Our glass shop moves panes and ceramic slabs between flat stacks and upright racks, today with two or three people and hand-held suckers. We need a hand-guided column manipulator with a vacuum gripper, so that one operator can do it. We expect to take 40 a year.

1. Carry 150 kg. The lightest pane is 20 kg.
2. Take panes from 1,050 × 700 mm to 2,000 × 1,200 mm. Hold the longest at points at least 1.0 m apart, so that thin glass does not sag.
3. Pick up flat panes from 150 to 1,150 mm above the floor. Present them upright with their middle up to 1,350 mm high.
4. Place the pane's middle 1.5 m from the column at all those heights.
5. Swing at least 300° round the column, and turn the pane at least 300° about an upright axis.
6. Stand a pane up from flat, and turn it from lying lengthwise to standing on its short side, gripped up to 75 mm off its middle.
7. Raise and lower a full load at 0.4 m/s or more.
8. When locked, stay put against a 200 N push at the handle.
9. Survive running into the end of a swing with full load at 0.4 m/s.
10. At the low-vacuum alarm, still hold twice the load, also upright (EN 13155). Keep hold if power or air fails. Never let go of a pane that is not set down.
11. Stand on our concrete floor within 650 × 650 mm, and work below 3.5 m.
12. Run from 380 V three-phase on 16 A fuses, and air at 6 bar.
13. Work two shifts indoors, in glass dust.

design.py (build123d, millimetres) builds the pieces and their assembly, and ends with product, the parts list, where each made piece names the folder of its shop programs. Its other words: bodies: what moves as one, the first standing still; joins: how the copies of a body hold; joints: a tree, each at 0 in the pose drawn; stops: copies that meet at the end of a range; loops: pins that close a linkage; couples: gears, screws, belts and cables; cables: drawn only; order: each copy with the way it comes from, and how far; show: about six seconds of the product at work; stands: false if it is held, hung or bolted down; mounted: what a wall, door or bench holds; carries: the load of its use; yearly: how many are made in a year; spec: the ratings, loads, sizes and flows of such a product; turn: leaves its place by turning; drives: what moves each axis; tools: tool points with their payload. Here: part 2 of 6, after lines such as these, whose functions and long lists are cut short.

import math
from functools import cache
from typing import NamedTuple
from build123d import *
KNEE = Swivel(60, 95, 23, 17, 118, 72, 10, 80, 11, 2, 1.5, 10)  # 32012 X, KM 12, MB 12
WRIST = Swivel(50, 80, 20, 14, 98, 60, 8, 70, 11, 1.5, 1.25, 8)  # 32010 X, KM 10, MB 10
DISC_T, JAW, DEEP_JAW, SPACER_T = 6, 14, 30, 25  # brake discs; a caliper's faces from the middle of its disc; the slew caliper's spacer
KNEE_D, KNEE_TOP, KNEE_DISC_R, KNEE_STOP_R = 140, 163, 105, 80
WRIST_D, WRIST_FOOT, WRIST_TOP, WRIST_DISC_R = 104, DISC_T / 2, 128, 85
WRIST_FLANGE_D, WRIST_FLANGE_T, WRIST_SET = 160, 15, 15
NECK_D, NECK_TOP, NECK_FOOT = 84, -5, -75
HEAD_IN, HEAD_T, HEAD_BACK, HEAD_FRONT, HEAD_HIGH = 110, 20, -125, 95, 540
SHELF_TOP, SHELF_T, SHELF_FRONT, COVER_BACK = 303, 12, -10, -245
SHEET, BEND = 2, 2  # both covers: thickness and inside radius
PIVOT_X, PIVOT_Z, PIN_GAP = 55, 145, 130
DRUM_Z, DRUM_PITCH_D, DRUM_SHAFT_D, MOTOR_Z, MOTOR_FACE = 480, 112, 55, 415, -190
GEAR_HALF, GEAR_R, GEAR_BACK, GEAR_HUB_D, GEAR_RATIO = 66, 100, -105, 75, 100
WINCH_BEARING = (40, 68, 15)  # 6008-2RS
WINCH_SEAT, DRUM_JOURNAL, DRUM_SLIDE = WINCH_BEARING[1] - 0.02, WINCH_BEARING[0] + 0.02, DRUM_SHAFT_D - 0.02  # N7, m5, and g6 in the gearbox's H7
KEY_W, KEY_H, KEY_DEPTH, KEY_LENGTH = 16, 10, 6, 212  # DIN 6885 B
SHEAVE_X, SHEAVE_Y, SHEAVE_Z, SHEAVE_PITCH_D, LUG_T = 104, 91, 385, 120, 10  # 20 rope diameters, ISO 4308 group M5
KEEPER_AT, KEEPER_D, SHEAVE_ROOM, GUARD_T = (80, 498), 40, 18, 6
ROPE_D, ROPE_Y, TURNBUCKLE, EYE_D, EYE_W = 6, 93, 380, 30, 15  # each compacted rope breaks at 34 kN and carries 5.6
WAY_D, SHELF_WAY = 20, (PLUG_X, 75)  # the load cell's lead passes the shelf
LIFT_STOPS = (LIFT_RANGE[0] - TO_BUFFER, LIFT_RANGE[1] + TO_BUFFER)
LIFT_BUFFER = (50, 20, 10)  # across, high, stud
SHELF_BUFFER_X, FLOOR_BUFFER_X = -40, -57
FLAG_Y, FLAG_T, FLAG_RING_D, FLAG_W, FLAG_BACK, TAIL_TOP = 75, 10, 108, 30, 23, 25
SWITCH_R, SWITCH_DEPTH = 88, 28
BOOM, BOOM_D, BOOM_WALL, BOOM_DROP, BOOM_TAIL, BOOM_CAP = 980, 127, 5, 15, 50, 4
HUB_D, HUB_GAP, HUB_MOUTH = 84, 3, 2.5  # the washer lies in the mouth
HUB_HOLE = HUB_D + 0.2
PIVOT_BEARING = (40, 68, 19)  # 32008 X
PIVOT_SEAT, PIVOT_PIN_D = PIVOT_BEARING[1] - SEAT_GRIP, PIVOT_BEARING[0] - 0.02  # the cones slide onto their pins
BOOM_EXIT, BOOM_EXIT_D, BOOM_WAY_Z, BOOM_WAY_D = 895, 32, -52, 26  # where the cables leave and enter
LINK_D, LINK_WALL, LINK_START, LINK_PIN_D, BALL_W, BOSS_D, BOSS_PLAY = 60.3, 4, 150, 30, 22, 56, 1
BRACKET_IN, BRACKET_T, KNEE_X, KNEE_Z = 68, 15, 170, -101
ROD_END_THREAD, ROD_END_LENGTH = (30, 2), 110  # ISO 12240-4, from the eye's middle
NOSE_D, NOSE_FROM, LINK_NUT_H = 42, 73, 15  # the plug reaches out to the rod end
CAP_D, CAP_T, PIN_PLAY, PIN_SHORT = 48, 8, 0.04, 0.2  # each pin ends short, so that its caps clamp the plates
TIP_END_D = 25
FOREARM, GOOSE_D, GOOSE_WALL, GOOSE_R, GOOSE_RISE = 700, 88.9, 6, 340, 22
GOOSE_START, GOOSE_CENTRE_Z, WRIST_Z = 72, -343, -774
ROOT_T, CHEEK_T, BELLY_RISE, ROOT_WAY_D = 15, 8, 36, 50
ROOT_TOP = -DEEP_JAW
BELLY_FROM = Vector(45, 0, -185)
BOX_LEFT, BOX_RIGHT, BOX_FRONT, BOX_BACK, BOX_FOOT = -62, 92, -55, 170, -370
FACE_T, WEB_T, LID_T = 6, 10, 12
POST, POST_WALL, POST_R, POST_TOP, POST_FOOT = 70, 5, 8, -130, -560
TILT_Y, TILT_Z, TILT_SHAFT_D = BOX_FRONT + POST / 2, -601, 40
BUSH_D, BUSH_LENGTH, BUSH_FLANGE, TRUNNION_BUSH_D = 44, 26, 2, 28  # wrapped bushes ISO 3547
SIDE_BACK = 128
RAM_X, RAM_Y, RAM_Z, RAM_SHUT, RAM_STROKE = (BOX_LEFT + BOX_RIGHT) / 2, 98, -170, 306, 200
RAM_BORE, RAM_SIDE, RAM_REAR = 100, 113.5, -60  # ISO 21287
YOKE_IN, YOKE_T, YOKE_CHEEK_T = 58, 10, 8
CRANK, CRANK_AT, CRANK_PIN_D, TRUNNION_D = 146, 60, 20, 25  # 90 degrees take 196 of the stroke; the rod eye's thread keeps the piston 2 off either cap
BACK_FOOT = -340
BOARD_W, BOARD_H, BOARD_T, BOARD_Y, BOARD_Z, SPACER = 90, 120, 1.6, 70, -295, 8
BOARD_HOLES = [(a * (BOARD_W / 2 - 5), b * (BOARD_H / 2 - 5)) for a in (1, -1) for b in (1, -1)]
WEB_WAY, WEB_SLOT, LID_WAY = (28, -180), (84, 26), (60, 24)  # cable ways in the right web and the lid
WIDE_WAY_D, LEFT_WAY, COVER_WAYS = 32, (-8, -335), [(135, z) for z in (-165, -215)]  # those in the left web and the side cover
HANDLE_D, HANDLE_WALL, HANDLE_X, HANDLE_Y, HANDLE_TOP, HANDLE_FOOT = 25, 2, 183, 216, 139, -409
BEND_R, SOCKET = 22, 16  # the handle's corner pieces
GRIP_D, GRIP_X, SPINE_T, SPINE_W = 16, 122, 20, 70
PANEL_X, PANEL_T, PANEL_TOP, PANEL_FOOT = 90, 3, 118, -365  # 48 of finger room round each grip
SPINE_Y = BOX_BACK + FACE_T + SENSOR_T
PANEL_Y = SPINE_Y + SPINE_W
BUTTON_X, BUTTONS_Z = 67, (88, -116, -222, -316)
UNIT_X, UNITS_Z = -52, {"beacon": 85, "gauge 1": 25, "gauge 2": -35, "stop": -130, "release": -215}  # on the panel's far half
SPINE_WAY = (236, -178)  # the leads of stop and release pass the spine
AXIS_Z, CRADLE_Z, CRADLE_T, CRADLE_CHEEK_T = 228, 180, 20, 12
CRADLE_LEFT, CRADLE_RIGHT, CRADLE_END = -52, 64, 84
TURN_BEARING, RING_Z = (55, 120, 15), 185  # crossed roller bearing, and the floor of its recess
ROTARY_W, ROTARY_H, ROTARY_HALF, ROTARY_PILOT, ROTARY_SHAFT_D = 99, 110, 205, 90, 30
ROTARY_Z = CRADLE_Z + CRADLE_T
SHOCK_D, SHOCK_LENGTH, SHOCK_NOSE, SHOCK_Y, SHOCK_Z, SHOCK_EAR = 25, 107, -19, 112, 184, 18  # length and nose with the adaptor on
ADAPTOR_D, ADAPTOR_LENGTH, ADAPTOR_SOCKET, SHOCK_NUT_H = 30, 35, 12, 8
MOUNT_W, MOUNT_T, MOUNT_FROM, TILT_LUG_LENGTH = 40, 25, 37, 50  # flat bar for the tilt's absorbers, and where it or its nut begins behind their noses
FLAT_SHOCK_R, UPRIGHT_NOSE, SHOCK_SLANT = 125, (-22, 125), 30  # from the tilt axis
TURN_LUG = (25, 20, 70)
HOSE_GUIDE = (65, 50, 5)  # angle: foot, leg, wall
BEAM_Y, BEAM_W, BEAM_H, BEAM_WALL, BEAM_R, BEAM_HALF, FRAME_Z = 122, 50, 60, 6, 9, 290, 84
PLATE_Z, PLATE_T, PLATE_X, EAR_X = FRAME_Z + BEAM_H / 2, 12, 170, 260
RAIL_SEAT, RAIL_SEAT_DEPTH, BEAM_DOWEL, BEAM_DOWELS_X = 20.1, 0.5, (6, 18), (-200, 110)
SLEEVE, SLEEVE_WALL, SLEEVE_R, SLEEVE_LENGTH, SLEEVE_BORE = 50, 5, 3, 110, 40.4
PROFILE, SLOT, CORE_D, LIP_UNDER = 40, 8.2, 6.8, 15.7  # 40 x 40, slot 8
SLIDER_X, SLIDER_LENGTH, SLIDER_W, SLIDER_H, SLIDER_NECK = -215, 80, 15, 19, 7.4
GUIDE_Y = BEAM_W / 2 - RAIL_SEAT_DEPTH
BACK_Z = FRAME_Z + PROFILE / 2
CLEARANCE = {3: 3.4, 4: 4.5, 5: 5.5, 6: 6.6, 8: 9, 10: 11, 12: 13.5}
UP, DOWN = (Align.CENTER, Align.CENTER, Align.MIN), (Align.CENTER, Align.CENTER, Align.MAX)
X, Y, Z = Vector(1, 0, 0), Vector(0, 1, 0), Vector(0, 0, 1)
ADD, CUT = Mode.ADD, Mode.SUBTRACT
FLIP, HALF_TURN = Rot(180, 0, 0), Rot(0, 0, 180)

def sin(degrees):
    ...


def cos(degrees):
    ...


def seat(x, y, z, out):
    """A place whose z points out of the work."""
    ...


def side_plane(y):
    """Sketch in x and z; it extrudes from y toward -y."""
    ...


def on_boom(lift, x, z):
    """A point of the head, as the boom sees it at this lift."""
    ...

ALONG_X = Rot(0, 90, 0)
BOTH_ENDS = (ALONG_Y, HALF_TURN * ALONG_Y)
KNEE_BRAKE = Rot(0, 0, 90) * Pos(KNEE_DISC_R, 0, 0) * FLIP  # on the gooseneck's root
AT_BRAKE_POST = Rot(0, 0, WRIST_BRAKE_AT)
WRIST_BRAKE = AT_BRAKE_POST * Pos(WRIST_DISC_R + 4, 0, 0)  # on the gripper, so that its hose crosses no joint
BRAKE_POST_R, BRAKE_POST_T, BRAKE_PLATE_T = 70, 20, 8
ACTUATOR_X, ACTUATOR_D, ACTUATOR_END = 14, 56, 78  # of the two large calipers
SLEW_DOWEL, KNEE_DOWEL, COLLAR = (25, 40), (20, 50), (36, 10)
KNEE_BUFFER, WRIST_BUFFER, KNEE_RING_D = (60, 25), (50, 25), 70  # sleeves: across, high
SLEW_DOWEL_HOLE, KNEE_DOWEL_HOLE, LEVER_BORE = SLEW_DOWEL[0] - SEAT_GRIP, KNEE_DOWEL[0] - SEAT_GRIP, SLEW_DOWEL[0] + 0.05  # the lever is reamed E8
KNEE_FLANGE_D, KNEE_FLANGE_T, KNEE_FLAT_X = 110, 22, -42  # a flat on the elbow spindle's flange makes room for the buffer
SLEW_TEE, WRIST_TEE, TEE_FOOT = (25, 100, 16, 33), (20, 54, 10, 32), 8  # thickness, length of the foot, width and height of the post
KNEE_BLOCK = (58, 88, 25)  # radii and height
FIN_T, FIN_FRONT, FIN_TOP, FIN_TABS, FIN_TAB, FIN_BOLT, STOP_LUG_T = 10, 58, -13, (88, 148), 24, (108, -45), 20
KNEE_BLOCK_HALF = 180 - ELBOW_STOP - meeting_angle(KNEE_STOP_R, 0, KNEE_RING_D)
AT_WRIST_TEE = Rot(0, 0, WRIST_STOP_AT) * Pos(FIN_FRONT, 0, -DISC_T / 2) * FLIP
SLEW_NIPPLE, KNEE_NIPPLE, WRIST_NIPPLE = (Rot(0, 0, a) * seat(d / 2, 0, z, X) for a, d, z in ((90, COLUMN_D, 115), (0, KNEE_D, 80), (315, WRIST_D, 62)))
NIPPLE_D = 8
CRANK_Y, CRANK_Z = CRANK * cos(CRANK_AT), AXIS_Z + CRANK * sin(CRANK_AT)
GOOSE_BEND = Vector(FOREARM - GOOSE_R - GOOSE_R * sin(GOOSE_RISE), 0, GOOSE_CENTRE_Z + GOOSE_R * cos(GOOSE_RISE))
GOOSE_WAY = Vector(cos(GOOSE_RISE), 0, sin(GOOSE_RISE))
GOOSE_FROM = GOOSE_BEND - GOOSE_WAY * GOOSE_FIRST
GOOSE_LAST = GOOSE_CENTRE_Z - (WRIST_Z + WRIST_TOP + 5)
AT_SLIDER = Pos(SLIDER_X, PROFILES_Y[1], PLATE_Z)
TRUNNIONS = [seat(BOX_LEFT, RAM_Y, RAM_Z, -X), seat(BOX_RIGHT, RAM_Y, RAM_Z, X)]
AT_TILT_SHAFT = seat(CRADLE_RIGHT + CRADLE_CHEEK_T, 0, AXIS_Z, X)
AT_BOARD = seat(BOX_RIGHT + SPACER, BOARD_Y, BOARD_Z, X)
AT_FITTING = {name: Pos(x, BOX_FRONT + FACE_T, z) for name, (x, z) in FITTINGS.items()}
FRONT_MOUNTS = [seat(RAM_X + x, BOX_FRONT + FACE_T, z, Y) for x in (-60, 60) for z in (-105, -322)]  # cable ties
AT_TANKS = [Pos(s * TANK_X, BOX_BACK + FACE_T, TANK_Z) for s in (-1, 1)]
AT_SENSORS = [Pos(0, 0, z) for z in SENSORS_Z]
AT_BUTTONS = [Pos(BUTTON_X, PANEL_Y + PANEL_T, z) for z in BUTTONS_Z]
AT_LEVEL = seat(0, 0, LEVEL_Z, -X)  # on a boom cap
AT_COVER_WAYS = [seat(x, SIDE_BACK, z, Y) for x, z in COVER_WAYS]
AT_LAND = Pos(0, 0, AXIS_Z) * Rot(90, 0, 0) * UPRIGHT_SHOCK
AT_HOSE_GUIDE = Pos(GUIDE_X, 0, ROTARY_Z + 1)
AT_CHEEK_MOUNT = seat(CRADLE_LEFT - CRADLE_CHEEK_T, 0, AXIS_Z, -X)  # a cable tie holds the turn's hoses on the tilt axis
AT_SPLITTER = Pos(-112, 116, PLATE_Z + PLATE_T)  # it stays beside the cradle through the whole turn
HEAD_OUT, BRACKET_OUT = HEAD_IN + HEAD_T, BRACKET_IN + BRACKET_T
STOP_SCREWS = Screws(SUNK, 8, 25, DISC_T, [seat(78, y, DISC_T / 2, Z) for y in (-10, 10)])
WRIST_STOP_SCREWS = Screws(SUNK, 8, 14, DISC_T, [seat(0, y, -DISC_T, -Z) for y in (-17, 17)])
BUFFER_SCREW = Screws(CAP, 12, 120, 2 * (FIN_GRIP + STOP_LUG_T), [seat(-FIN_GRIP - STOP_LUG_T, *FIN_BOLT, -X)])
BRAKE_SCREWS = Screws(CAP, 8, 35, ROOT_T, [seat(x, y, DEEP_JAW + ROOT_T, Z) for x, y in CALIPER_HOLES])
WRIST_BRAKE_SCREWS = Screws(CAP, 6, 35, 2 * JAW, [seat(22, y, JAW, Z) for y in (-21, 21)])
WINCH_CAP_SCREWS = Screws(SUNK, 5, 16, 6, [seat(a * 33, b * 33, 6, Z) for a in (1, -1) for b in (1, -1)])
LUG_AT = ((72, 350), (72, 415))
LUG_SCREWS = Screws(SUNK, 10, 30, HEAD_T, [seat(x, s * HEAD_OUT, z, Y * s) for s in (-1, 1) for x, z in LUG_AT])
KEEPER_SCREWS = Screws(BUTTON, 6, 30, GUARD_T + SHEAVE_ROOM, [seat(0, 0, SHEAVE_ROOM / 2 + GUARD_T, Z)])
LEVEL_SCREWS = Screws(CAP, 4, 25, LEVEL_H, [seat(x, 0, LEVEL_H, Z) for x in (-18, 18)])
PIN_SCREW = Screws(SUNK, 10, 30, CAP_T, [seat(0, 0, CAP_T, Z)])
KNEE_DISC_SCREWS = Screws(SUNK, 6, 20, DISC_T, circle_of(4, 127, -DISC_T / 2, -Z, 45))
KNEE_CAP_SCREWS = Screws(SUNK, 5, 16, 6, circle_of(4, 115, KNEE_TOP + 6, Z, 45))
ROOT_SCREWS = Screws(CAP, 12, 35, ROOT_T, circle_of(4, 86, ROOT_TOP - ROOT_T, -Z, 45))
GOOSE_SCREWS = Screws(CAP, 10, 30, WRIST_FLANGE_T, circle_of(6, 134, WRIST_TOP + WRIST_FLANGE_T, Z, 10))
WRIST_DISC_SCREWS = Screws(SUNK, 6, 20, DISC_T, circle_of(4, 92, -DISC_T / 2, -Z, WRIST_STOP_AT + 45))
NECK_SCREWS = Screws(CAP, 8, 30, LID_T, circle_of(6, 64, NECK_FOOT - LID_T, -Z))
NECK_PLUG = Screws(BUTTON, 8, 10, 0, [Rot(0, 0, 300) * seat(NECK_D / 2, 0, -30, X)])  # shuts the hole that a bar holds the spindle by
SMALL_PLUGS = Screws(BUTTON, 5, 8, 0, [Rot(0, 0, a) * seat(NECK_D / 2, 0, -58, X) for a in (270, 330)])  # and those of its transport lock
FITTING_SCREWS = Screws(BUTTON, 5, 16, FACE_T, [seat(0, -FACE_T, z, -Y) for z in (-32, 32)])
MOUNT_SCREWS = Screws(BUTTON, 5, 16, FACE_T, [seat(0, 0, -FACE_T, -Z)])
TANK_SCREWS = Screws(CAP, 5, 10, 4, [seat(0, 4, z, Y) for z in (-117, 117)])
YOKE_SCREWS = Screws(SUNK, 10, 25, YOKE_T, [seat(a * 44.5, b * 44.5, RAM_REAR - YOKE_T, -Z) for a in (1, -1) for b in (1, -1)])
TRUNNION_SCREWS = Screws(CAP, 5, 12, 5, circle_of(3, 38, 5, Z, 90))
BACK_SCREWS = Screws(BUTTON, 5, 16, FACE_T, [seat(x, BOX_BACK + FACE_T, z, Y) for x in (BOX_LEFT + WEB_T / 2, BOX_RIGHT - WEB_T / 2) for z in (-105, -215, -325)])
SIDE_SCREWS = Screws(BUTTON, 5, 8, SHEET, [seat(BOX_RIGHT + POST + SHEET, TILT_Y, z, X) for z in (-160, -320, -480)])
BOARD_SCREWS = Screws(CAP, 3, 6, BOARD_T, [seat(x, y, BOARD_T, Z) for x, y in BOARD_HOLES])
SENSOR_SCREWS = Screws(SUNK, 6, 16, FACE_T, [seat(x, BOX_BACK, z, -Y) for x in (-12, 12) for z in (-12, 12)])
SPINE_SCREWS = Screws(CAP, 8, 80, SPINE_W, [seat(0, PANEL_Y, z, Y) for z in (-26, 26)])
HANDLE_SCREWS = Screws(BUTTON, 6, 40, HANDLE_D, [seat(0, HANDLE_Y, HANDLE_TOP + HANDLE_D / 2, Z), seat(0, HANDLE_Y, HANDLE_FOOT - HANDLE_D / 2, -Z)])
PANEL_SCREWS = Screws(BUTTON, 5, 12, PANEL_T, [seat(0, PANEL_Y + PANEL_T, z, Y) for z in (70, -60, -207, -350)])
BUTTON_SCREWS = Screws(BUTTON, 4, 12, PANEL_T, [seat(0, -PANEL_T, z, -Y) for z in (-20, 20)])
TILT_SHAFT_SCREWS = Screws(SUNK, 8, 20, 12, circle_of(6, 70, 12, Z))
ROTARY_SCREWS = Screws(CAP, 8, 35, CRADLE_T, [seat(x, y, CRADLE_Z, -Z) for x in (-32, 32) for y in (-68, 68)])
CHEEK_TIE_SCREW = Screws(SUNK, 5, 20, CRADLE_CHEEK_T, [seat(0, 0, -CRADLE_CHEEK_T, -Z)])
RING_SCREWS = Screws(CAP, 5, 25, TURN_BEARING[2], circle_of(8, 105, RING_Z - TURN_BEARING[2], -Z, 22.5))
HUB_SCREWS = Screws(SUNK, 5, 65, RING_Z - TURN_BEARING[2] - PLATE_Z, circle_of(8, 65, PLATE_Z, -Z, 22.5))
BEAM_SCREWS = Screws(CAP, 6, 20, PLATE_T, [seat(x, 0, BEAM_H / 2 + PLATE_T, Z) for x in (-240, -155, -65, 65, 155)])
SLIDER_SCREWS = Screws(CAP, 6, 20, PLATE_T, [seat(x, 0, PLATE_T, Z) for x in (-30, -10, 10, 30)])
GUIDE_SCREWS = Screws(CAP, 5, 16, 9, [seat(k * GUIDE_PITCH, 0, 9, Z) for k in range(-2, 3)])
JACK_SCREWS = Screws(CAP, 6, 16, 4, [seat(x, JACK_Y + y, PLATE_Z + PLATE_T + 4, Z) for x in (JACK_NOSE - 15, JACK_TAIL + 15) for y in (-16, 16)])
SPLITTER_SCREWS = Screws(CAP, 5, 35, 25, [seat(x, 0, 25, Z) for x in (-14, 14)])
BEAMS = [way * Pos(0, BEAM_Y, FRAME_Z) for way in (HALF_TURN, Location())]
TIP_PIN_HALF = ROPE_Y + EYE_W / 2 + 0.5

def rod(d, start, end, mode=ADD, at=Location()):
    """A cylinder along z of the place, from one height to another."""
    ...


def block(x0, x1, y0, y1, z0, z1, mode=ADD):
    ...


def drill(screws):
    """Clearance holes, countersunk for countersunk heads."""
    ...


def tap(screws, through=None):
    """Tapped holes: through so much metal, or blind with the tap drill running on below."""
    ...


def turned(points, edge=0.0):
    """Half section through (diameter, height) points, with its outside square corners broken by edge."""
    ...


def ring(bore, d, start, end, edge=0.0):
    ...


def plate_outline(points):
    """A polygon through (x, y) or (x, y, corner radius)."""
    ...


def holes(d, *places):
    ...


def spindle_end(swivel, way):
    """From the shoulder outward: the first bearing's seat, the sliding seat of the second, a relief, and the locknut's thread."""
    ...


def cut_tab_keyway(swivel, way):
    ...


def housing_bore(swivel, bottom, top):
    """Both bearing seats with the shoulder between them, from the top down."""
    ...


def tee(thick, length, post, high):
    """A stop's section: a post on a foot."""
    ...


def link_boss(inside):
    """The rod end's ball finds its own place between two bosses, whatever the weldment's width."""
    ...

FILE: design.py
# ================================================================ winch
DRUM_FROM, GEAR_HUB_END, SHAFT_SHOULDER, BEARING_FROM = GEAR_HALF + 1, GEAR_HALF + 3, KEY_LENGTH / 2 + 0.5, HEAD_IN - 0.5
DRUM_TO, DRUM_KEYWAY, KEYWAY_W = SHAFT_SHOULDER - 0.1, DRUM_SHAFT_D / 2 + 4.3, KEY_W + 0.1  # D10 in the hubs
GROOVE_PITCH, GROOVE_DEPTH = 7, 2.25
GROOVE_FLOOR = round(ROPE_D * math.tan(math.radians(30)), 2)  # the rope lies on the floor and on both flanks
DRUM_CORE = DRUM_PITCH_D - ROPE_D
DRUM_D = DRUM_CORE + 2 * GROOVE_DEPTH
ANCHOR_Z, ANCHOR_R, ANCHOR_W, ANCHOR_RUN_OUT, BALL_HOLE = DRUM_FROM + 6.5, 25, ROPE_D + 0.5, 22, 14
ANCHOR_X = ANCHOR_R - DRUM_PITCH_D / 2  # the middle of the rope's bend


def make_drum_shaft():
    """It slides through gearbox and drums, and is drawn out again by a thread in either end."""
    half = HEAD_OUT - 4
    steps = [(DRUM_SLIDE, SHAFT_SHOULDER), (DRUM_JOURNAL, SHAFT_SHOULDER), (DRUM_JOURNAL, half)]
    with BuildPart() as part:
        revolve(turned([(0, -half), *[(d, -z) for d, z in reversed(steps)], *steps, (0, half)], 1), Axis.Z)
        block(DRUM_SHAFT_D / 2 - KEY_DEPTH, DRUM_SHAFT_D, -KEY_W / 2, KEY_W / 2, -half, half, CUT)
        tap(PIN_SCREW.on(Pos(0, 0, half), FLIP * Pos(0, 0, half)))
    return part.part


def drum_blank():
    """It is piloted on the gearbox's hub. The rope's ball lies in a hole of the inner face, where the gearbox shuts it in; from there a quarter bend leads the rope
    tangentially into the groove, so no turn crosses an opening. To change a rope, the shaft is pushed 60 aside and its drum lifted out."""
    pilot, pitch_x = GEAR_HUB_D + 0.1, -DRUM_PITCH_D / 2
    with BuildPart() as part:
        revolve(turned([(pilot, DRUM_FROM), (DRUM_D, DRUM_FROM), (DRUM_D, DRUM_TO), (DRUM_SHAFT_D, DRUM_TO), (DRUM_SHAFT_D, GEAR_HUB_END), (pilot, GEAR_HUB_END)], 0.5), Axis.Z)
        block(0, DRUM_KEYWAY, -KEYWAY_W / 2, KEYWAY_W / 2, DRUM_FROM, DRUM_TO, CUT)
        rod(BALL_HOLE, DRUM_FROM, DRUM_TO, CUT, Pos(ANCHOR_X, ANCHOR_R, 0))
        with BuildSketch(Plane.XY.offset(DRUM_FROM)):
            with BuildLine() as lay:
                CenterArc((ANCHOR_X, 0), ANCHOR_R, 90, 90)
                Line((pitch_x, 0), (pitch_x, -ANCHOR_RUN_OUT))
            SlotArc(Wire(lay.edges()), ANCHOR_W)
        extrude(amount=ANCHOR_Z + ANCHOR_W / 2 - DRUM_FROM, mode=CUT)
    return part.part


def make_rope_drum():
    """Its right-hand groove holds 2.04 turns with the boom at its lowest, and 3.18 at its highest."""
    start, mouth = ANCHOR_Z - 2 * GROOVE_PITCH, GROOVE_FLOOR / 2 + (GROOVE_DEPTH + 0.3) * math.tan(math.radians(30))
    section = turned([(DRUM_CORE, -GROOVE_FLOOR / 2), (DRUM_D + 0.6, -mouth), (DRUM_D + 0.6, mouth), (DRUM_CORE, GROOVE_FLOOR / 2)])
    turn = Solid.sweep(section, Edge.make_helix(GROOVE_PITCH, GROOVE_PITCH, DRUM_CORE / 2), is_frenet=True)
    with BuildPart() as part:
        add(drum_blank())
        for k in range(7):
            add(Pos(0, 0, start + (k + 0.5) * GROOVE_PITCH) * turn, mode=CUT)
    return part.part


def make_far_rope_drum():
    with BuildPart() as part:
        add(make_rope_drum())
        mirror(about=Plane.XZ, mode=Mode.REPLACE)
    return part.part


def make_drum_washer():
    """Between the shaft's shoulder and a bearing's inner ring, it keeps drum and key in."""
    bore = WINCH_BEARING[0] + 0.2
    with BuildPart() as part:
        revolve(turned([(bore, SHAFT_SHOULDER), (66, SHAFT_SHOULDER), (66, BEARING_FROM - 0.5), (48, BEARING_FROM - 0.5), (48, BEARING_FROM), (bore, BEARING_FROM)]), Axis.Z)
    return part.part


def make_winch_cap():
    with BuildPart() as part:
        with BuildSketch():
            RectangleRounded(85, 85, 6)
        extrude(amount=6)
        drill(WINCH_CAP_SCREWS)
    return part.part


def make_winch_ring():  # between the cap and the bearing's outer ring
    """Faced to the welded head's measured width, so that the caps leave each bearing 0.3 of end play."""
    with BuildPart() as part:
        revolve(ring(60, WINCH_BEARING[1] - 0.4, BEARING_FROM + WINCH_BEARING[2] + 0.3 - HEAD_OUT, 0), Axis.Z)
    return part.part


CHEEK_TOP = [(170, 462, 8), (100, 516, 10), (66, 516, 6)]  # lug and guard stand beside the rope at every lift


def make_sheave_lug():
    with BuildPart() as part:
        with BuildSketch(side_plane(LUG_T / 2)):
            add(plate_outline([(56, 330, 6), (105, 330, 20), (170, 372, 20), *CHEEK_TOP, (66, 445, 20), (56, 432, 6)]))
            holes(20.3, (SHEAVE_X, SHEAVE_Z))
            holes(LUG_SCREWS.d, *LUG_AT)
            holes(KEEPER_SCREWS.d, KEEPER_AT)
        extrude(amount=LUG_T)
    return part.part


def make_sheave_guard():
    """Lug and guard leave the rope no way down but into the sheave's groove."""
    with BuildPart() as part:
        with BuildSketch(side_plane(GUARD_T / 2)):
            add(plate_outline([(84, 366, 15), (128, 366, 15), (170, 420, 20), *CHEEK_TOP, (66, 420, 10)]))
            holes(20.3, (SHEAVE_X, SHEAVE_Z))
            holes(CLEARANCE[KEEPER_SCREWS.d], KEEPER_AT)
        extrude(amount=GUARD_T)
    return part.part


def make_rope_keeper():
    """It spaces guard from lug, and stands half a rope off the rope on the drum, so that slack turns stay in their groove."""
    with BuildPart() as part:
        revolve(ring(0, KEEPER_D, -SHEAVE_ROOM / 2, SHEAVE_ROOM / 2, 0.5), Axis.Z)
        drill(KEEPER_SCREWS)
    return part.part


def make_sheave_axle():
    inner, outer = SHEAVE_Y - SHEAVE_ROOM / 2 - GUARD_T - 0.5, HEAD_IN - 0.5
    with BuildPart() as part:
        revolve(turned([(0, -outer), (20, -outer), (20, -inner), (25, -inner), (25, inner), (20, inner), (20, outer), (0, outer)], 0.5), Axis.Z)
    return part.part


# ================================================================ boom and link
def make_boom_tube():
    with BuildPart() as part:
        with BuildSketch(Plane.YZ.offset(-BOOM_TAIL)):
            with Locations((0, -BOOM_DROP)):
                Circle(BOOM_D / 2)
                Circle(BOOM_D / 2 - BOOM_WALL, mode=CUT)
        extrude(amount=BOOM + 2 * BOOM_TAIL)
        for x in (0, BOOM):
            rod(HUB_HOLE, -BOOM_D, BOOM_D, CUT, seat(x, 0, 0, Y))
        rod(BOOM_EXIT_D, BOOM_DROP, BOOM_D, CUT, seat(BOOM_EXIT, 0, 0, -Z))
    return part.part


def make_boom_cap():
    with BuildPart() as part:
        with BuildSketch(Plane.YZ):
            with Locations((0, -BOOM_DROP)):
                Circle(BOOM_D / 2 - 2)
            holes(BOOM_WAY_D, (0, BOOM_WAY_Z))  # cable way and vent
        extrude(amount=BOOM_CAP)
        tap(LEVEL_SCREWS.on(AT_LEVEL), through=BOOM_CAP)
    return part.part


def pivot_hub(half):
    d, width = PIVOT_SEAT, PIVOT_BEARING[2] + HUB_MOUTH
    with BuildPart() as part:
        revolve(turned([(d, -half), (HUB_D, -half), (HUB_D, half), (d, half), (d, half - width), (60, half - width), (60, width - half), (d, width - half)], 1), Axis.Z)
    return part.part


def make_root_hub():
    return pivot_hub(HEAD_IN - HUB_GAP)


def make_tip_hub():
    return pivot_hub(BRACKET_IN - HUB_GAP)


def make_limit_flag():
    """A ring on the root hub, with a finger for the upper limit switch, and a tail whose two lands lie flat on the buffers."""
    low, high, land = *LIFT_STOPS, 20
    under_shelf = [on_boom(low, SHELF_BUFFER_X + x, SHELF_TOP - SHELF_T - LIFT_BUFFER[1]) for x in (land, -land)]
    on_floor = [on_boom(high, FLOOR_BUFFER_X + x, HEAD_T + LIFT_BUFFER[1]) for x in (-land, land)]
    with BuildPart() as part:
        with BuildSketch(side_plane(FLAG_T / 2)):
            Circle(FLAG_RING_D / 2)
            add(plate_outline([(0, TAIL_TOP), (-110, TAIL_TOP, 15), *under_shelf, *on_floor, (0, -FLAG_RING_D / 2 + 4)]))
            with Locations(Rot(0, 0, -FLAG_BACK)):
                RectangleRounded(FLAG_W, SWITCH_R + 20, 5, align=(Align.CENTER, Align.MAX))
            holes(HUB_HOLE, (0, 0))
        extrude(amount=FLAG_T)
    return part.part


def make_pivot_washer():
    """It goes in with the boom, captive in the hub's mouth. It is faced beforehand to the measured width between the plates, so that the caps bend no plate."""
    bore, d, high = PIVOT_BEARING[0] + 0.6, PIVOT_BEARING[1] - 0.6, HUB_MOUTH + HUB_GAP
    with BuildPart() as part:
        revolve(turned([(bore, 0), (52, 0), (52, 0.5), (d, 0.5), (d, high), (bore, high)], 0.8), Axis.Z)
    return part.part


def pivot_spacer(inside):
    """Between the two cones of a hub, it takes the pin screws' 29 kN past the rollers, at 48 N/mm2. It is faced, with the stack clamped on a mandrel,
    until the hub's running torque shows 2 kN of preload. Its collar centres it in the hub until the pin is in."""
    half, bore, d, collar = inside - HUB_GAP - HUB_MOUTH - PIVOT_BEARING[2], PIVOT_BEARING[0] + 0.3, 49, 59
    with BuildPart() as part:
        revolve(turned([(bore, -half), (d, -half), (d, -10), (collar, -10), (collar, 10), (d, 10), (d, half), (bore, half)], 0.5), Axis.Z)
    return part.part


def make_root_spacer():
    return pivot_spacer(HEAD_IN)


def make_tip_spacer():
    return pivot_spacer(BRACKET_IN)


def pin(steps):
    """A pin from its half (diameter, height) steps, tapped at both ends for its caps."""
    half = steps[-1][1]
    with BuildPart() as part:
        revolve(turned([(0, -half), *[(d, -z) for d, z in reversed(steps)], *steps, (0, half)], 1), Axis.Z)
        tap(PIN_SCREW.on(Pos(0, 0, half), FLIP * Pos(0, 0, half)))
    return part.part


def make_root_pin():
    return pin([(PIVOT_PIN_D, HEAD_OUT - PIN_SHORT)])


def make_tip_pin():
    shoulder, end = BRACKET_OUT - 0.5, TIP_END_D - PIN_PLAY
    return pin([(PIVOT_PIN_D, shoulder), (end, shoulder), (end, TIP_PIN_HALF - PIN_SHORT)])


def make_rope_sleeve():
    """A turnbuckle's lined eye swings on it. Through it the cap clamps the elbow plate on cones and spacer, and locks the pin."""
    journal, flange = EYE_D - PIN_PLAY, ROPE_Y - EYE_W / 2 - 0.5
    with BuildPart() as part:
        revolve(turned([(TIP_END_D, BRACKET_OUT), (CAP_D + 4, BRACKET_OUT), (CAP_D + 4, flange), (journal, flange), (journal, TIP_PIN_HALF), (TIP_END_D, TIP_PIN_HALF)], 0.4), Axis.Z)
    return part.part


def make_head_link_pin():
    return pin([(LINK_PIN_D - PIN_PLAY, HEAD_OUT - PIN_SHORT)])


def make_elbow_link_pin():
    return pin([(LINK_PIN_D - PIN_PLAY, BRACKET_OUT - PIN_SHORT)])


def make_pin_cap():
    with BuildPart() as part:
        revolve(ring(0, CAP_D, 0, CAP_T, 1), Axis.Z)
        drill(PIN_SCREW)
    return part.part


def make_link_tube():
    with BuildPart() as part:
        revolve(ring(LINK_D - 2 * LINK_WALL, LINK_D, LINK_START, BOOM - LINK_START), Axis.Z)
        rod(12, 0, LINK_D, CUT, Rot(0, 0, -45) * seat(0, 0, BOOM / 2, X))  # vent, and a hold for the bar that sets the link's length: 4 a turn
    return part.part


def link_plug():
    """Its 45 degree bevel takes a butt weld through the tube's whole wall, with the spigot as backing: 44 N/mm2 at the link's 31 kN."""
    inside, bore, end, thread_end = LINK_D - 2 * LINK_WALL - 0.3, ROD_END_THREAD[0], LINK_START + 15, ROD_END_LENGTH + 8
    root, bevel = inside + 1.3, LINK_WALL - 0.5
    with BuildPart() as part:
        revolve(turned([(bore, NOSE_FROM), (NOSE_D, NOSE_FROM), (NOSE_D, LINK_START - 20), (LINK_D, LINK_START - 11), (LINK_D, LINK_START - bevel), (root, LINK_START), (inside, LINK_START),
                        (inside, end), (bore + 2, end), (bore + 2, thread_end), (bore, thread_end)], 1), Axis.Z)
    return part.part


def make_link_plug():
    return link_plug()


def make_left_hand_plug():
    """With a thread of each hand, the link is set like a turnbuckle until the elbow stands plumb."""
    return link_plug()


# ================================================================ elbow
def make_elbow_plate():
    with BuildPart() as part:
        with BuildSketch(side_plane(BRACKET_T / 2)):
            add(plate_outline([(-44, -66, 15), (200, -72, 8), (200, 52, 8), (12, PIN_GAP + 30, 25), (-36, PIN_GAP + 30, 28)]))
            holes(PIVOT_BEARING[0], (0, 0))
            holes(LINK_PIN_D, (0, PIN_GAP))
        extrude(amount=BRACKET_T)
    return part.part


def make_elbow_boss():
    return link_boss(BRACKET_IN)


def make_elbow_housing():
    with BuildPart() as part:
        revolve(turned([(KNEE_D, DISC_T / 2), (KNEE_D, KNEE_TOP), *housing_bore(KNEE, DISC_T / 2, KNEE_TOP)], 1), Axis.Z)
        for y in (BRACKET_IN, -BRACKET_IN - 10):  # flats for the plates
            block(-KNEE_D, KNEE_D, y, y + 10, 0, KNEE_TOP, CUT)
        tap(KNEE_DISC_SCREWS)
        tap(KNEE_CAP_SCREWS)
        rod(NIPPLE_D, -KNEE_D / 2, 0, CUT, KNEE_NIPPLE)
    return part.part


def make_elbow_spindle():
    end, top = spindle_end(KNEE, 1), ROOT_TOP + KNEE_FLANGE_T
    with BuildPart() as part:
        revolve(turned([(0, ROOT_TOP - 5), (29.5, ROOT_TOP - 5), (29.5, ROOT_TOP), (KNEE_FLANGE_D, ROOT_TOP), (KNEE_FLANGE_D, top), (KNEE.shoulder, top), (KNEE.shoulder, KNEE.lower), *end, (0, end[-1][1])], 1), Axis.Z)
        block(-KNEE_STOP_R, KNEE_FLAT_X, -KNEE_STOP_R, KNEE_STOP_R, ROOT_TOP, top, CUT)
        tap(ROOT_SCREWS, through=KNEE_FLANGE_T)
        cut_tab_keyway(KNEE, 1)
    return part.part


def make_elbow_disc():
    with BuildPart() as part:
        revolve(ring(112, 2 * KNEE_DISC_R, -DISC_T / 2, DISC_T / 2), Axis.Z)
        drill(KNEE_DISC_SCREWS)
        drill(STOP_SCREWS)
    return part.part


def make_stop_block():
    """A sector under the elbow's disc; each of its flanks ends the swing."""
    inner, outer, high = KNEE_BLOCK
    with BuildPart() as part:
        with BuildSketch(Plane.XY.offset(-DISC_T / 2)):
            add(plate_outline([(0, 0), *[(2 * outer * cos(KNEE_BLOCK_HALF), s * 2 * outer * sin(KNEE_BLOCK_HALF)) for s in (-1, 1)]]))
            Circle(outer, mode=Mode.INTERSECT)
            Circle(inner, mode=CUT)
        extrude(amount=-high)
        tap(STOP_SCREWS, through=high)
    return part.part


def make_buffer_ring():
    """It takes the stop block's blow and spreads it over half the sleeve, which the block's edges would cut."""
    d, high = KNEE_BUFFER
    with BuildPart() as part:
        revolve(ring(d - 0.6, KNEE_RING_D, 0.5, high - 0.5, 0.8), Axis.Z)
    return part.part


def make_elbow_cap():
    with BuildPart() as part:
        revolve(ring(0, 134, KNEE_TOP, KNEE_TOP + 6), Axis.Z)
        drill(KNEE_CAP_SCREWS)
    return part.part


# ================================================================ gooseneck and tool swivel
def make_root_plate():
    wide, out, back = GOOSE_D / 2 + CHEEK_T + 6, KNEE_DISC_R + 24, -KNEE_STOP_R - 24
    with BuildPart() as part:
        with BuildSketch(Plane.XY.offset(ROOT_TOP)):
            add(plate_outline([(back, -18, 12), (-58, -wide, 10), (62, -wide, 6), (62, wide, 6), (52, wide + 10, 6), (52, out, 8), (-52, out, 8), (-52, wide + 4, 10), (back, 18, 12)]))
            holes(30, (0, 0))
            holes(KNEE_DOWEL_HOLE, (-KNEE_STOP_R, 0))
            with Locations((0, KNEE_DISC_R + ACTUATOR_X + ACTUATOR_D / 2)):  # open, so that the caliper slides off its disc
                SlotCenterToCenter(ACTUATOR_D, ACTUATOR_D + 1, rotation=90, mode=CUT)
        extrude(amount=-ROOT_T)
        drill(ROOT_SCREWS)
        drill(BRAKE_SCREWS.on(KNEE_BRAKE))
    return part.part


def make_stop_collar():
    """Welded under the root plate, it lengthens the stop pin's seat."""
    with BuildPart() as part:
        revolve(ring(KNEE_DOWEL_HOLE, COLLAR[0], -COLLAR[1], 0), Axis.Z)
    return part.part


def make_root_cheek():
    top, nose = ROOT_TOP - ROOT_T, ROOT_TOP + 1
    with BuildPart() as part:
        with BuildSketch(side_plane(CHEEK_T / 2)):
            add(plate_outline([(-52, top), (-52, -130, 20), (-25, BELLY_FROM.Z, 20), tuple(BELLY_FROM)[::2], (BELLY_FROM.X + 230 * cos(BELLY_RISE), BELLY_FROM.Z + 230 * sin(BELLY_RISE), 8),
                               (205, nose, 8), (115, nose, 20), (90, top, 20)]))
        extrude(amount=CHEEK_T)
    return part.part


def make_root_wall():
    with BuildPart() as part:
        with BuildSketch():
            Rectangle(GOOSE_D, GOOSE_D + 6)
            holes(ROOT_WAY_D, (0, 0))
        extrude(amount=CHEEK_T)
    return part.part


def make_root_belly():
    with BuildPart() as part:
        block(8, 80, -GOOSE_D / 2, GOOSE_D / 2, 4, 4 + CHEEK_T)
        rod(12, 4, 4 + CHEEK_T, CUT, Pos(44, 0, 0))  # drain
    return part.part


def make_gooseneck():
    down = Vector(FOREARM, 0, GOOSE_CENTRE_Z)
    with BuildPart() as part:
        with BuildLine() as path:
            Line(GOOSE_FROM, GOOSE_BEND)
            TangentArc(GOOSE_BEND, down, tangent=GOOSE_WAY)
            Line(down, down - Z * GOOSE_LAST)
        with BuildSketch(Plane(GOOSE_FROM, x_dir=Y, z_dir=GOOSE_WAY)):
            Circle(GOOSE_D / 2)
            Circle(GOOSE_D / 2 - GOOSE_WALL, mode=CUT)
        sweep(path=path.line)
    return part.part


def make_gooseneck_flange():
    with BuildPart() as part:
        revolve(ring(GOOSE_D + 0.3, WRIST_FLANGE_D, WRIST_TOP, WRIST_TOP + WRIST_FLANGE_T), Axis.Z)
        drill(GOOSE_SCREWS)
    return part.part


def make_swivel_housing():
    under = WRIST_TOP - WRIST_FLANGE_T
    with BuildPart() as part:
        revolve(turned([(WRIST_D, WRIST_FOOT), (WRIST_D, under), (WRIST_FLANGE_D, under), (WRIST_FLANGE_D, WRIST_TOP), (GOOSE_D - 0.2, WRIST_TOP), (GOOSE_D - 0.2, WRIST_TOP + 3),
                        *housing_bore(WRIST, WRIST_FOOT, WRIST_TOP + 3)], 1), Axis.Z)
        tap(GOOSE_SCREWS, through=WRIST_FLANGE_T)
        tap(WRIST_DISC_SCREWS)
        rod(NIPPLE_D, -WRIST_D / 2, 0, CUT, WRIST_NIPPLE)
    return part.part

def make_swivel_spindle():
    end = spindle_end(WRIST, 1)
    with BuildPart() as part:
        revolve(turned([(25, NECK_FOOT - 5), (39.5, NECK_FOOT - 5), (39.5, NECK_FOOT), (NECK_D, NECK_FOOT), (NECK_D, NECK_TOP), (WRIST.shoulder, NECK_TOP), (WRIST.shoulder, WRIST.lower),
                        *end, (25, end[-1][1])], 1), Axis.Z)
        tap(NECK_SCREWS)
        tap(NECK_PLUG)
        tap(SMALL_PLUGS)
        cut_tab_keyway(WRIST, 1)
    return part.part


def make_swivel_disc():
    with BuildPart() as part:
        revolve(ring(WRIST.shoulder + 3, 2 * WRIST_DISC_R, -DISC_T / 2, DISC_T / 2), Axis.Z)
        drill(WRIST_DISC_SCREWS)
        drill(WRIST_STOP_SCREWS.on(AT_WRIST_TEE))
    return part.part


def make_swivel_stop():
    with BuildPart() as part:
        extrude(tee(*WRIST_TEE), WRIST_TEE[0], dir=X)
        tap(WRIST_STOP_SCREWS, through=TEE_FOOT)
    return part.part


def make_stop_fin():
    """Its tabs rock in the lid, and it stands between two buffer sleeves: a thin stop with a long stroke."""
    (y, z), back = FIN_BOLT, FIN_TABS[1] + FIN_TAB / 2 + 4
    with BuildPart() as part:
        with BuildSketch(Plane.YZ.offset(-FIN_T / 2)):
            add(plate_outline([(FIN_FRONT, NECK_FOOT), (back, NECK_FOOT), (back, z, 10), (y + 25, FIN_TOP, 10), (FIN_FRONT, FIN_TOP)]))
            with Locations(*[(tab, NECK_FOOT) for tab in FIN_TABS]):
                RectangleRounded(FIN_TAB, 2 * LID_T, 2)
            holes(BUFFER_SCREW.d + 4, FIN_BOLT)
        extrude(amount=FIN_T)
    return part.part


def make_stop_lug():
    (y, z), half = FIN_BOLT, WRIST_BUFFER[0] / 2 + 3
    with BuildPart() as part:
        with BuildSketch(Plane.YZ.offset(-STOP_LUG_T / 2)):
            add(plate_outline([(y - half, NECK_FOOT), (y + half, NECK_FOOT), (y + half, z + half, 20), (y - half, z + half, 20)]))
            holes(CLEARANCE[BUFFER_SCREW.d], FIN_BOLT)
        extrude(amount=STOP_LUG_T)
    return part.part


def make_brake_post():
    top = -JAW - BRAKE_PLATE_T
    with BuildPart() as part:
        with BuildSketch(Plane.YZ.offset(BRAKE_POST_R)):
            add(plate_outline([(-20, NECK_FOOT), (20, NECK_FOOT), (20, NECK_FOOT + 22, 2), (4, NECK_FOOT + 22, 2), (4, top), (-20, top)]))
        extrude(amount=BRAKE_POST_T)
    return part.part


def make_brake_plate():
    with BuildPart() as part:
        with BuildSketch(Plane.XY.offset(-JAW)):
            add(plate_outline([(BRAKE_POST_R, -28, 4), (WRIST_DISC_R + 36, -30, 8), (WRIST_DISC_R + 36, 30, 8), (BRAKE_POST_R, 12, 4)]))
        extrude(amount=-BRAKE_PLATE_T)
        tap(WRIST_BRAKE_SCREWS.on(AT_BRAKE_POST.inverse() * WRIST_BRAKE), through=BRAKE_PLATE_T)
    return part.part


# ================================================================ gripper housing and post
def make_housing_lid():
    with BuildPart() as part:
        block(BOX_LEFT + WEB_T, BOX_RIGHT - WEB_T, BOX_FRONT + FACE_T, BOX_BACK - 1, NECK_FOOT - LID_T, NECK_FOOT)
        rod(40, NECK_FOOT - LID_T, NECK_FOOT, CUT)
        rod(WAY_D, NECK_FOOT - LID_T, NECK_FOOT, CUT, Pos(*LID_WAY, 0))
        with Locations(*[(0, tab, NECK_FOOT) for tab in FIN_TABS]):
            Box(FIN_T + 2, FIN_TAB + 1, LID_T, align=DOWN, mode=CUT)
        drill(NECK_SCREWS)
    return part.part


def make_front_plate():
    with BuildPart() as part:
        with BuildSketch(side_plane(BOX_FRONT + FACE_T)):
            add(plate_outline([(BOX_LEFT, NECK_FOOT, 3), (BOX_LEFT, BOX_FOOT, 3), (-24, BOX_FOOT, 3), (-24, -330, 6), (66, -330, 6), (66, -390, 40), (85, -470), (BOX_RIGHT, -470), (BOX_RIGHT, NECK_FOOT, 3)]))
        extrude(amount=FACE_T)
        drill(FITTING_SCREWS.on(*AT_FITTING.values()))
        drill(MOUNT_SCREWS.on(*FRONT_MOUNTS))
    return part.part


def housing_web(x):
    with BuildPart() as part:
        with BuildSketch(Plane.YZ.offset(x)):
            add(plate_outline([(BOX_FRONT + FACE_T, NECK_FOOT), (BOX_FRONT + FACE_T, BOX_FOOT), (BOX_BACK, BOX_FOOT), (BOX_BACK, NECK_FOOT)]))
            holes(TRUNNION_D, (RAM_Y, RAM_Z))
            if x > 0:
                with Locations(WEB_WAY):
                    SlotOverall(*WEB_SLOT, rotation=90, mode=CUT)
            else:
                holes(WIDE_WAY_D, LEFT_WAY)
        extrude(amount=WEB_T)
        tap(TRUNNION_SCREWS.on(*TRUNNIONS), through=WEB_T)
        tap(BACK_SCREWS)
        if x > 0:
            tap(BOARD_SCREWS._replace(grip=BOARD_T + SPACER).on(AT_BOARD), through=WEB_T)
    return part.part


def make_left_web():
    return housing_web(BOX_LEFT)


def make_right_web():
    return housing_web(BOX_RIGHT - WEB_T)


def make_post():
    with BuildPart() as part:
        with BuildSketch(Plane((BOX_RIGHT + POST / 2, TILT_Y, POST_FOOT))):
            RectangleRounded(POST, POST, POST_R)
            RectangleRounded(POST - 2 * POST_WALL, POST - 2 * POST_WALL, POST_R - POST_WALL, mode=CUT)
        extrude(amount=POST_TOP - POST_FOOT)
        tap(SIDE_SCREWS, through=POST_WALL + 1)
    return part.part


def make_post_foot():
    with BuildPart() as part:
        block(BOX_RIGHT, BOX_RIGHT + POST, BOX_FRONT, BOX_FRONT + POST, TILT_Z - 38, POST_FOOT)
        rod(BUSH_D, BOX_RIGHT, BOX_RIGHT + POST, CUT, seat(0, TILT_Y, TILT_Z, X))
    return part.part


def make_back_shock_mount():
    """Mitred onto the post's back, it holds the absorber that ends the tilt with the cups flat: 80 J, and 6.7 kN."""
    rise = math.tan(math.radians(SHOCK_SLANT))
    foot = POST / 2 / cos(SHOCK_SLANT) + (MOUNT_FROM + SHOCK_NUT_H) * rise - FLAT_SHOCK_R
    with BuildPart() as part:
        with BuildSketch(Plane.YZ.offset(-MOUNT_W / 2)):
            add(plate_outline([(foot, 0), (MOUNT_W / 2, 0), (MOUNT_W / 2, MOUNT_T), (foot + MOUNT_T * rise, MOUNT_T)]))
        extrude(amount=MOUNT_W)
        rod(SHOCK_D, 0, MOUNT_T, CUT)
    return part.part


def make_side_shock_mount():
    """On the post's inner side, it holds the absorber that ends the tilt with the cups upright: 73 J."""
    with BuildPart() as part:
        Box(MOUNT_W, MOUNT_W, MOUNT_T, align=UP)
        rod(SHOCK_D, 0, MOUNT_T, CUT)
    return part.part


def make_back_plate():
    with BuildPart() as part:
        with BuildSketch(side_plane(BOX_BACK + FACE_T)):
            add(plate_outline([(BOX_LEFT - 2, NECK_FOOT, 4), (BOX_LEFT - 2, BACK_FOOT, 4), (BOX_RIGHT + 2, BACK_FOOT, 4), (BOX_RIGHT + 2, NECK_FOOT, 4)]))
        extrude(amount=FACE_T)
        drill(BACK_SCREWS)
        drill(SENSOR_SCREWS.on(*AT_SENSORS))
        tap(TANK_SCREWS.on(*AT_TANKS), through=FACE_T)
    return part.part


def make_side_cover():
    inner, lid, wall = BOX_RIGHT + POST, POST_TOP + SHEET + 3, SIDE_BACK - SHEET
    out, edge, foot = inner + SHEET, BOX_RIGHT + 1, BOX_FOOT - 15
    with BuildPart() as part:
        with BuildSketch(Plane.YZ.offset(inner)):
            add(plate_outline([(BOX_FRONT + 4, lid - 7), (BOX_FRONT + 4, -530, 4), (BOX_FRONT + POST - 4, -530, 4), (BOX_FRONT + POST, -462, 60), (55, -412, 60), (SIDE_BACK - 7, foot), (SIDE_BACK - 7, lid - 7)]))
        extrude(amount=SHEET)
        with BuildSketch(side_plane(SIDE_BACK - 7)):
            add(plate_outline([(out, lid - 7), (out, lid, BEND + SHEET), (edge, lid), (edge, lid - SHEET), (inner, lid - SHEET, BEND), (inner, lid - 7)]))
        extrude(amount=SIDE_BACK - 7 - BOX_FRONT - 4)
        with BuildSketch(Plane.XY.offset(foot)):
            add(plate_outline([(out, SIDE_BACK - 7), (out, SIDE_BACK, BEND + SHEET), (edge, SIDE_BACK), (edge, wall), (inner, wall, BEND), (inner, SIDE_BACK - 7)]))
        extrude(amount=lid - 7 - foot)
        for way in AT_COVER_WAYS:
            rod(WIDE_WAY_D, -SHEET, 0, CUT, way)
        drill(SIDE_SCREWS)
    return part.part


def make_yoke_top():
    with BuildPart() as part:
        block(-YOKE_IN, YOKE_IN, -59, 59, RAM_REAR - YOKE_T, RAM_REAR)
        drill(YOKE_SCREWS)
    return part.part


def make_yoke_cheek():
    top = RAM_REAR - YOKE_T - 4
    with BuildPart() as part:
        with BuildSketch(Plane.YZ.offset(YOKE_IN)):
            add(plate_outline([(-30, top), (30, top), (30, 28, 20), (-30, 28, 20)]))
            holes(TRUNNION_BUSH_D, (0, 0))
        extrude(amount=YOKE_CHEEK_T)
    return part.part


def make_trunnion_pin():
    length = WEB_T + YOKE_CHEEK_T + 1.5
    with BuildPart() as part:
        revolve(turned([(0, -length), (TRUNNION_D - PIN_PLAY, -length), (TRUNNION_D - PIN_PLAY, 0), (50, 0), (50, 5), (0, 5)], 0.5), Axis.Z)
        drill(TRUNNION_SCREWS)
    return part.part


def make_gripper_board():
    with BuildPart() as part:
        with BuildSketch():
            Rectangle(BOARD_W, BOARD_H)
            holes(3.2, *BOARD_HOLES)
        extrude(amount=BOARD_T)
    return part.part


# ================================================================ handle
def make_handle_spine():
    top, foot, edge = HANDLE_TOP - 3, HANDLE_FOOT + 3, 2 * HANDLE_Y - SPINE_Y
    with BuildPart() as part:
        with BuildSketch(Plane.YZ.offset(-SPINE_T / 2)):
            add(plate_outline([(SPINE_Y, foot), (edge, foot), (PANEL_Y, PANEL_FOOT), (PANEL_Y, PANEL_TOP - 20), (edge, top), (SPINE_Y, top)]))
            holes(HANDLE_D, (HANDLE_Y, HANDLE_TOP), (HANDLE_Y, HANDLE_FOOT))
            holes(WAY_D, SPINE_WAY)
        extrude(amount=SPINE_T)
        tap(HANDLE_SCREWS)
        tap(PANEL_SCREWS)
        drill(SPINE_SCREWS.on(*AT_SENSORS))
    return part.part


def make_cross_tube():
    half = HANDLE_X - BEND_R
    with BuildPart() as part:
        with BuildSketch(Plane.YZ):
            Circle(HANDLE_D / 2)
            Circle(HANDLE_D / 2 - HANDLE_WALL, mode=CUT)
        extrude(amount=half, both=True)
        rod(CLEARANCE[HANDLE_SCREWS.d], -HANDLE_D, HANDLE_D, CUT)
        for x in (-GRIP_X, GRIP_X):
            rod(GRIP_D + 0.2, 0, HANDLE_D, CUT, Pos(x, 0, 0))
    return part.part


def make_handle_insert():
    """Lies in a cross tube, so that the screw clamps through solid metal."""
    with BuildPart() as part:
        revolve(ring(0, HANDLE_D - 2 * HANDLE_WALL - 0.3, -25, 25, 1), Axis.Z)
        rod(CLEARANCE[HANDLE_SCREWS.d], -HANDLE_D, HANDLE_D, CUT, ALONG_X)
    return part.part


def make_side_tube():
    with BuildPart() as part:
        revolve(ring(HANDLE_D - 2 * HANDLE_WALL, HANDLE_D, HANDLE_FOOT + BEND_R, HANDLE_TOP - BEND_R), Axis.Z)
    return part.part


def make_grip_bar():
    with BuildPart() as part:
        revolve(ring(GRIP_D - 4, GRIP_D, HANDLE_FOOT - 6.5, HANDLE_TOP + 6.5), Axis.Z)
    return part.part


def make_control_panel():
    with BuildPart() as part:
        with BuildSketch(side_plane(PANEL_Y + PANEL_T)):
            add(plate_outline([(-PANEL_X, PANEL_TOP, 8), (-PANEL_X, PANEL_FOOT, 8), (PANEL_X, PANEL_FOOT, 8), (PANEL_X, PANEL_TOP, 8)]))
            holes(22.5, *[(UNIT_X, z) for z in UNITS_Z.values()])  # 22 mm control units, IEC 60947-5-1
            holes(12, *[(BUTTON_X, z) for z in BUTTONS_Z])
            holes(18, *[(s.position.X, s.position.Z) for s in SPINE_SCREWS.on(*AT_SENSORS).seats])
        extrude(amount=PANEL_T)
        drill(PANEL_SCREWS)
        drill(BUTTON_SCREWS.on(*AT_BUTTONS))
    return part.part


# ================================================================ cradle
RING_SEAT = TURN_BEARING[1] + 0.05


def make_cradle_plate():
    """The rotary cylinder's pilot and the ring's recess are cut in one set-up, so that both turn about one axis."""
    left = CRADLE_LEFT - CRADLE_CHEEK_T
    with BuildPart() as part:
        with BuildSketch(Plane.XY.offset(CRADLE_Z)):
            add(plate_outline([(left, -CRADLE_END, 15), (CRADLE_RIGHT, -CRADLE_END), (CRADLE_RIGHT, CRADLE_END), (left, CRADLE_END, 15)]))
            holes(ROTARY_PILOT, (0, 0))
        extrude(amount=CRADLE_T)
        rod(RING_SEAT, CRADLE_Z, RING_Z, CUT)
        drill(ROTARY_SCREWS)
        tap(RING_SCREWS, through=ROTARY_Z - RING_Z)
    return part.part


def cradle_cheek(x, foot):
    with BuildPart() as part:
        with BuildSketch(Plane.YZ.offset(x)):
            add(plate_outline([*foot, (CRANK_Y + 28, CRANK_Z + 26, 22), (CRANK_Y - 11, CRANK_Z + 26, 22), (-55, AXIS_Z + 35, 20)]))
            holes(CRANK_PIN_D, (CRANK_Y, CRANK_Z))
            if x > 0:
                holes(30, (0, AXIS_Z))  # the shaft's spigot
                holes(SHOCK_D, (-SHOCK_Y, SHOCK_Z), (SHOCK_Y, SHOCK_Z))
        extrude(amount=CRADLE_CHEEK_T)
        if x > 0:
            tap(TILT_SHAFT_SCREWS.on(AT_TILT_SHAFT), through=CRADLE_CHEEK_T)
        else:
            drill(CHEEK_TIE_SCREW.on(AT_CHEEK_MOUNT))
    return part.part


def make_left_cradle_cheek():
    return cradle_cheek(CRADLE_LEFT - CRADLE_CHEEK_T, [(-55, ROTARY_Z), (68, ROTARY_Z)])


def make_right_cradle_cheek():
    """Its two ears hold the turn's shock absorbers. A land on the front one, and a lug behind the crank, meet those of the tilt."""
    inner, outer = (tuple((AT_LAND * Pos(0, along, 0)).position)[1:] for along in (20, -15))
    out, low = -outer[0], SHOCK_Z - SHOCK_EAR
    return cradle_cheek(CRADLE_RIGHT, [(-55, inner[1], 10), (*inner, 10), (*outer, 3), (-out, low, 15), (out, low, 15), (out, AXIS_Z + 50, 30)])


def make_tilt_lug():
    with BuildPart() as part:
        Box(*TURN_LUG[:2], TILT_LUG_LENGTH, align=UP)
    return part.part


def make_hose_guide():
    """Hoses and cable cross the tilt on its axis, through this angle."""
    foot, leg, wall = HOSE_GUIDE
    with BuildPart() as part:
        block(0, foot, -leg / 2, leg / 2, 0, wall)
        block(0, wall, -leg / 2, leg / 2, 0, leg)
        rod(WIDE_WAY_D, 0, wall, CUT, seat(0, 0, AXIS_Z - AT_HOSE_GUIDE.position.Z, X))
    return part.part


TILT_SHAFT_END = BOX_RIGHT + POST + BUSH_FLANGE + 0.2 - CRADLE_RIGHT - CRADLE_CHEEK_T
TILT_JOURNAL = TILT_SHAFT_D - PIN_PLAY


def make_tilt_shaft():
    journal, collar = TILT_JOURNAL, BOX_RIGHT - BUSH_FLANGE - 0.1 - CRADLE_RIGHT - CRADLE_CHEEK_T
    with BuildPart() as part:
        revolve(turned([(0, -5), (29.6, -5), (29.6, 0), (92, 0), (92, 12), (50, 12), (50, collar), (journal, collar), (journal, TILT_SHAFT_END), (0, TILT_SHAFT_END)], 0.5), Axis.Z)
        drill(TILT_SHAFT_SCREWS)
        tap(PIN_SCREW.on(Pos(0, 0, TILT_SHAFT_END)))
    return part.part


CRADLE_HALF = (CRADLE_RIGHT - CRADLE_LEFT) / 2


def make_crank_pin():
    return pin([(CRANK_PIN_D - PIN_PLAY, CRADLE_HALF + CRADLE_CHEEK_T - PIN_SHORT)])


def crank_sleeve(cheek):
    """From the rod's eye to a cheek so far from its middle."""
    with BuildPart() as part:
        revolve(ring(CRANK_PIN_D + 0.4, 28, 12.8, cheek - 0.3, 0.5), Axis.Z)
    return part.part


def make_crank_sleeve():
    return crank_sleeve(CRADLE_RIGHT - RAM_X)


def make_long_crank_sleeve():
    return crank_sleeve(RAM_X - CRADLE_LEFT)


HUB_FROM, HUB_TO, HUB_KEY, HUB_KEYWAY = PLATE_Z + PLATE_T, RING_Z - TURN_BEARING[2], 8, ROTARY_SHAFT_D / 2 + 3.3  # key 8 x 7, DIN 6885
HUB_PILOT = 48


def make_turn_hub():
    spigot, pilot, bore = TURN_BEARING[0] - 0.03, HUB_PILOT - 0.5, ROTARY_SHAFT_D + 0.05  # the ring alone carries the frame
    with BuildPart() as part:
        revolve(turned([(bore, HUB_FROM - 5), (pilot, HUB_FROM - 5), (pilot, HUB_FROM), (84, HUB_FROM), (84, HUB_TO), (spigot, HUB_TO), (spigot, HUB_TO + 6), (bore, HUB_TO + 6)], 0.5), Axis.Z)
        block(0, HUB_KEYWAY, -HUB_KEY / 2, HUB_KEY / 2, HUB_FROM - 5, HUB_TO + 6, CUT)
        drill(HUB_SCREWS)
    return part.part


# ================================================================ cup frame
BEAM_DOWEL_HOLE, BEAM_DOWEL_SLIP = BEAM_DOWEL[0] - 0.02, BEAM_DOWEL[0] + 0.02  # tight in the plate, sliding in the beam
BEAM_DOWEL_SLOT = (12, BEAM_DOWEL[0] + 0.05)  # one dowel places the beam, and the other, in this slot, only aligns it


def make_centre_plate():
    with BuildPart() as part:
        with BuildSketch(Plane.XY.offset(PLATE_Z)):
            half = [(PLATE_X, BEAM_Y + 22), (-EAR_X, BEAM_Y + 22), (-EAR_X, 22), (-PLATE_X, 22)]
            add(plate_outline([(s * x, s * y, 10) for s in (1, -1) for x, y in half]))
            holes(HUB_PILOT, (0, 0))
            holes(BEAM_DOWEL_HOLE, *[(s * x, s * BEAM_Y) for s in (1, -1) for x in BEAM_DOWELS_X])
        extrude(amount=PLATE_T)
        drill(HUB_SCREWS)
        drill(BEAM_SCREWS.on(*BEAMS))
        drill(SLIDER_SCREWS.on(AT_SLIDER, HALF_TURN * AT_SLIDER))
        tap(JACK_SCREWS.on(Location(), HALF_TURN), through=PLATE_T)
        tap(SPLITTER_SCREWS.on(AT_SPLITTER), through=PLATE_T)
    return part.part


def make_turn_lug():
    with BuildPart() as part:
        Box(*TURN_LUG, align=UP)
    return part.part


SLIDER_GROOVE = (BACK_Z + 0.4 - PLATE_Z, FRAME_Z + LIP_UNDER - 0.05 - PLATE_Z)


def make_slot_slider():
    """Runs in the back slot of an inner profile, and takes the cups' overhang off its carriage. The guide rail is tightened with the profile resting on it."""
    with BuildPart() as part:
        Box(SLIDER_LENGTH, SLIDER_W, SLIDER_H, align=DOWN)
        for y in (SLIDER_NECK / 2, -SLIDER_W / 2):
            block(-SLIDER_LENGTH, SLIDER_LENGTH, y, y + (SLIDER_W - SLIDER_NECK) / 2, *SLIDER_GROOVE[::-1], CUT)
        tap(SLIDER_SCREWS)
    return part.part


def make_beam():
    with BuildPart() as part:
        with BuildSketch(Plane.YZ):
            RectangleRounded(BEAM_W, BEAM_H, BEAM_R)
            RectangleRounded(BEAM_W - 2 * BEAM_WALL, BEAM_H - 2 * BEAM_WALL, BEAM_R - BEAM_WALL, mode=CUT)
        extrude(amount=BEAM_HALF, both=True)
        for way in BOTH_ENDS:  # a milled seat lays each rail straight
            with Locations(way * Pos(0, 0, GUIDE_Y)):
                Box(2 * BEAM_HALF, RAIL_SEAT, RAIL_SEAT_DEPTH, align=UP, mode=CUT)
        rod(BEAM_DOWEL_SLIP, 0, BEAM_H, CUT, Pos(BEAM_DOWELS_X[0], 0, 0))
        with BuildSketch():
            with Locations((BEAM_DOWELS_X[1], 0)):
                SlotOverall(*BEAM_DOWEL_SLOT)
        extrude(amount=BEAM_H, mode=CUT)
        tap(BEAM_SCREWS, through=BEAM_WALL + 1)
        tap(GUIDE_SCREWS.on(*[way * Pos(0, 0, GUIDE_Y) for way in BOTH_ENDS]), through=BEAM_WALL + 1)
    return part.part


SLEEVE_SHIFT = (SLEEVE_BORE - PROFILE) / 2
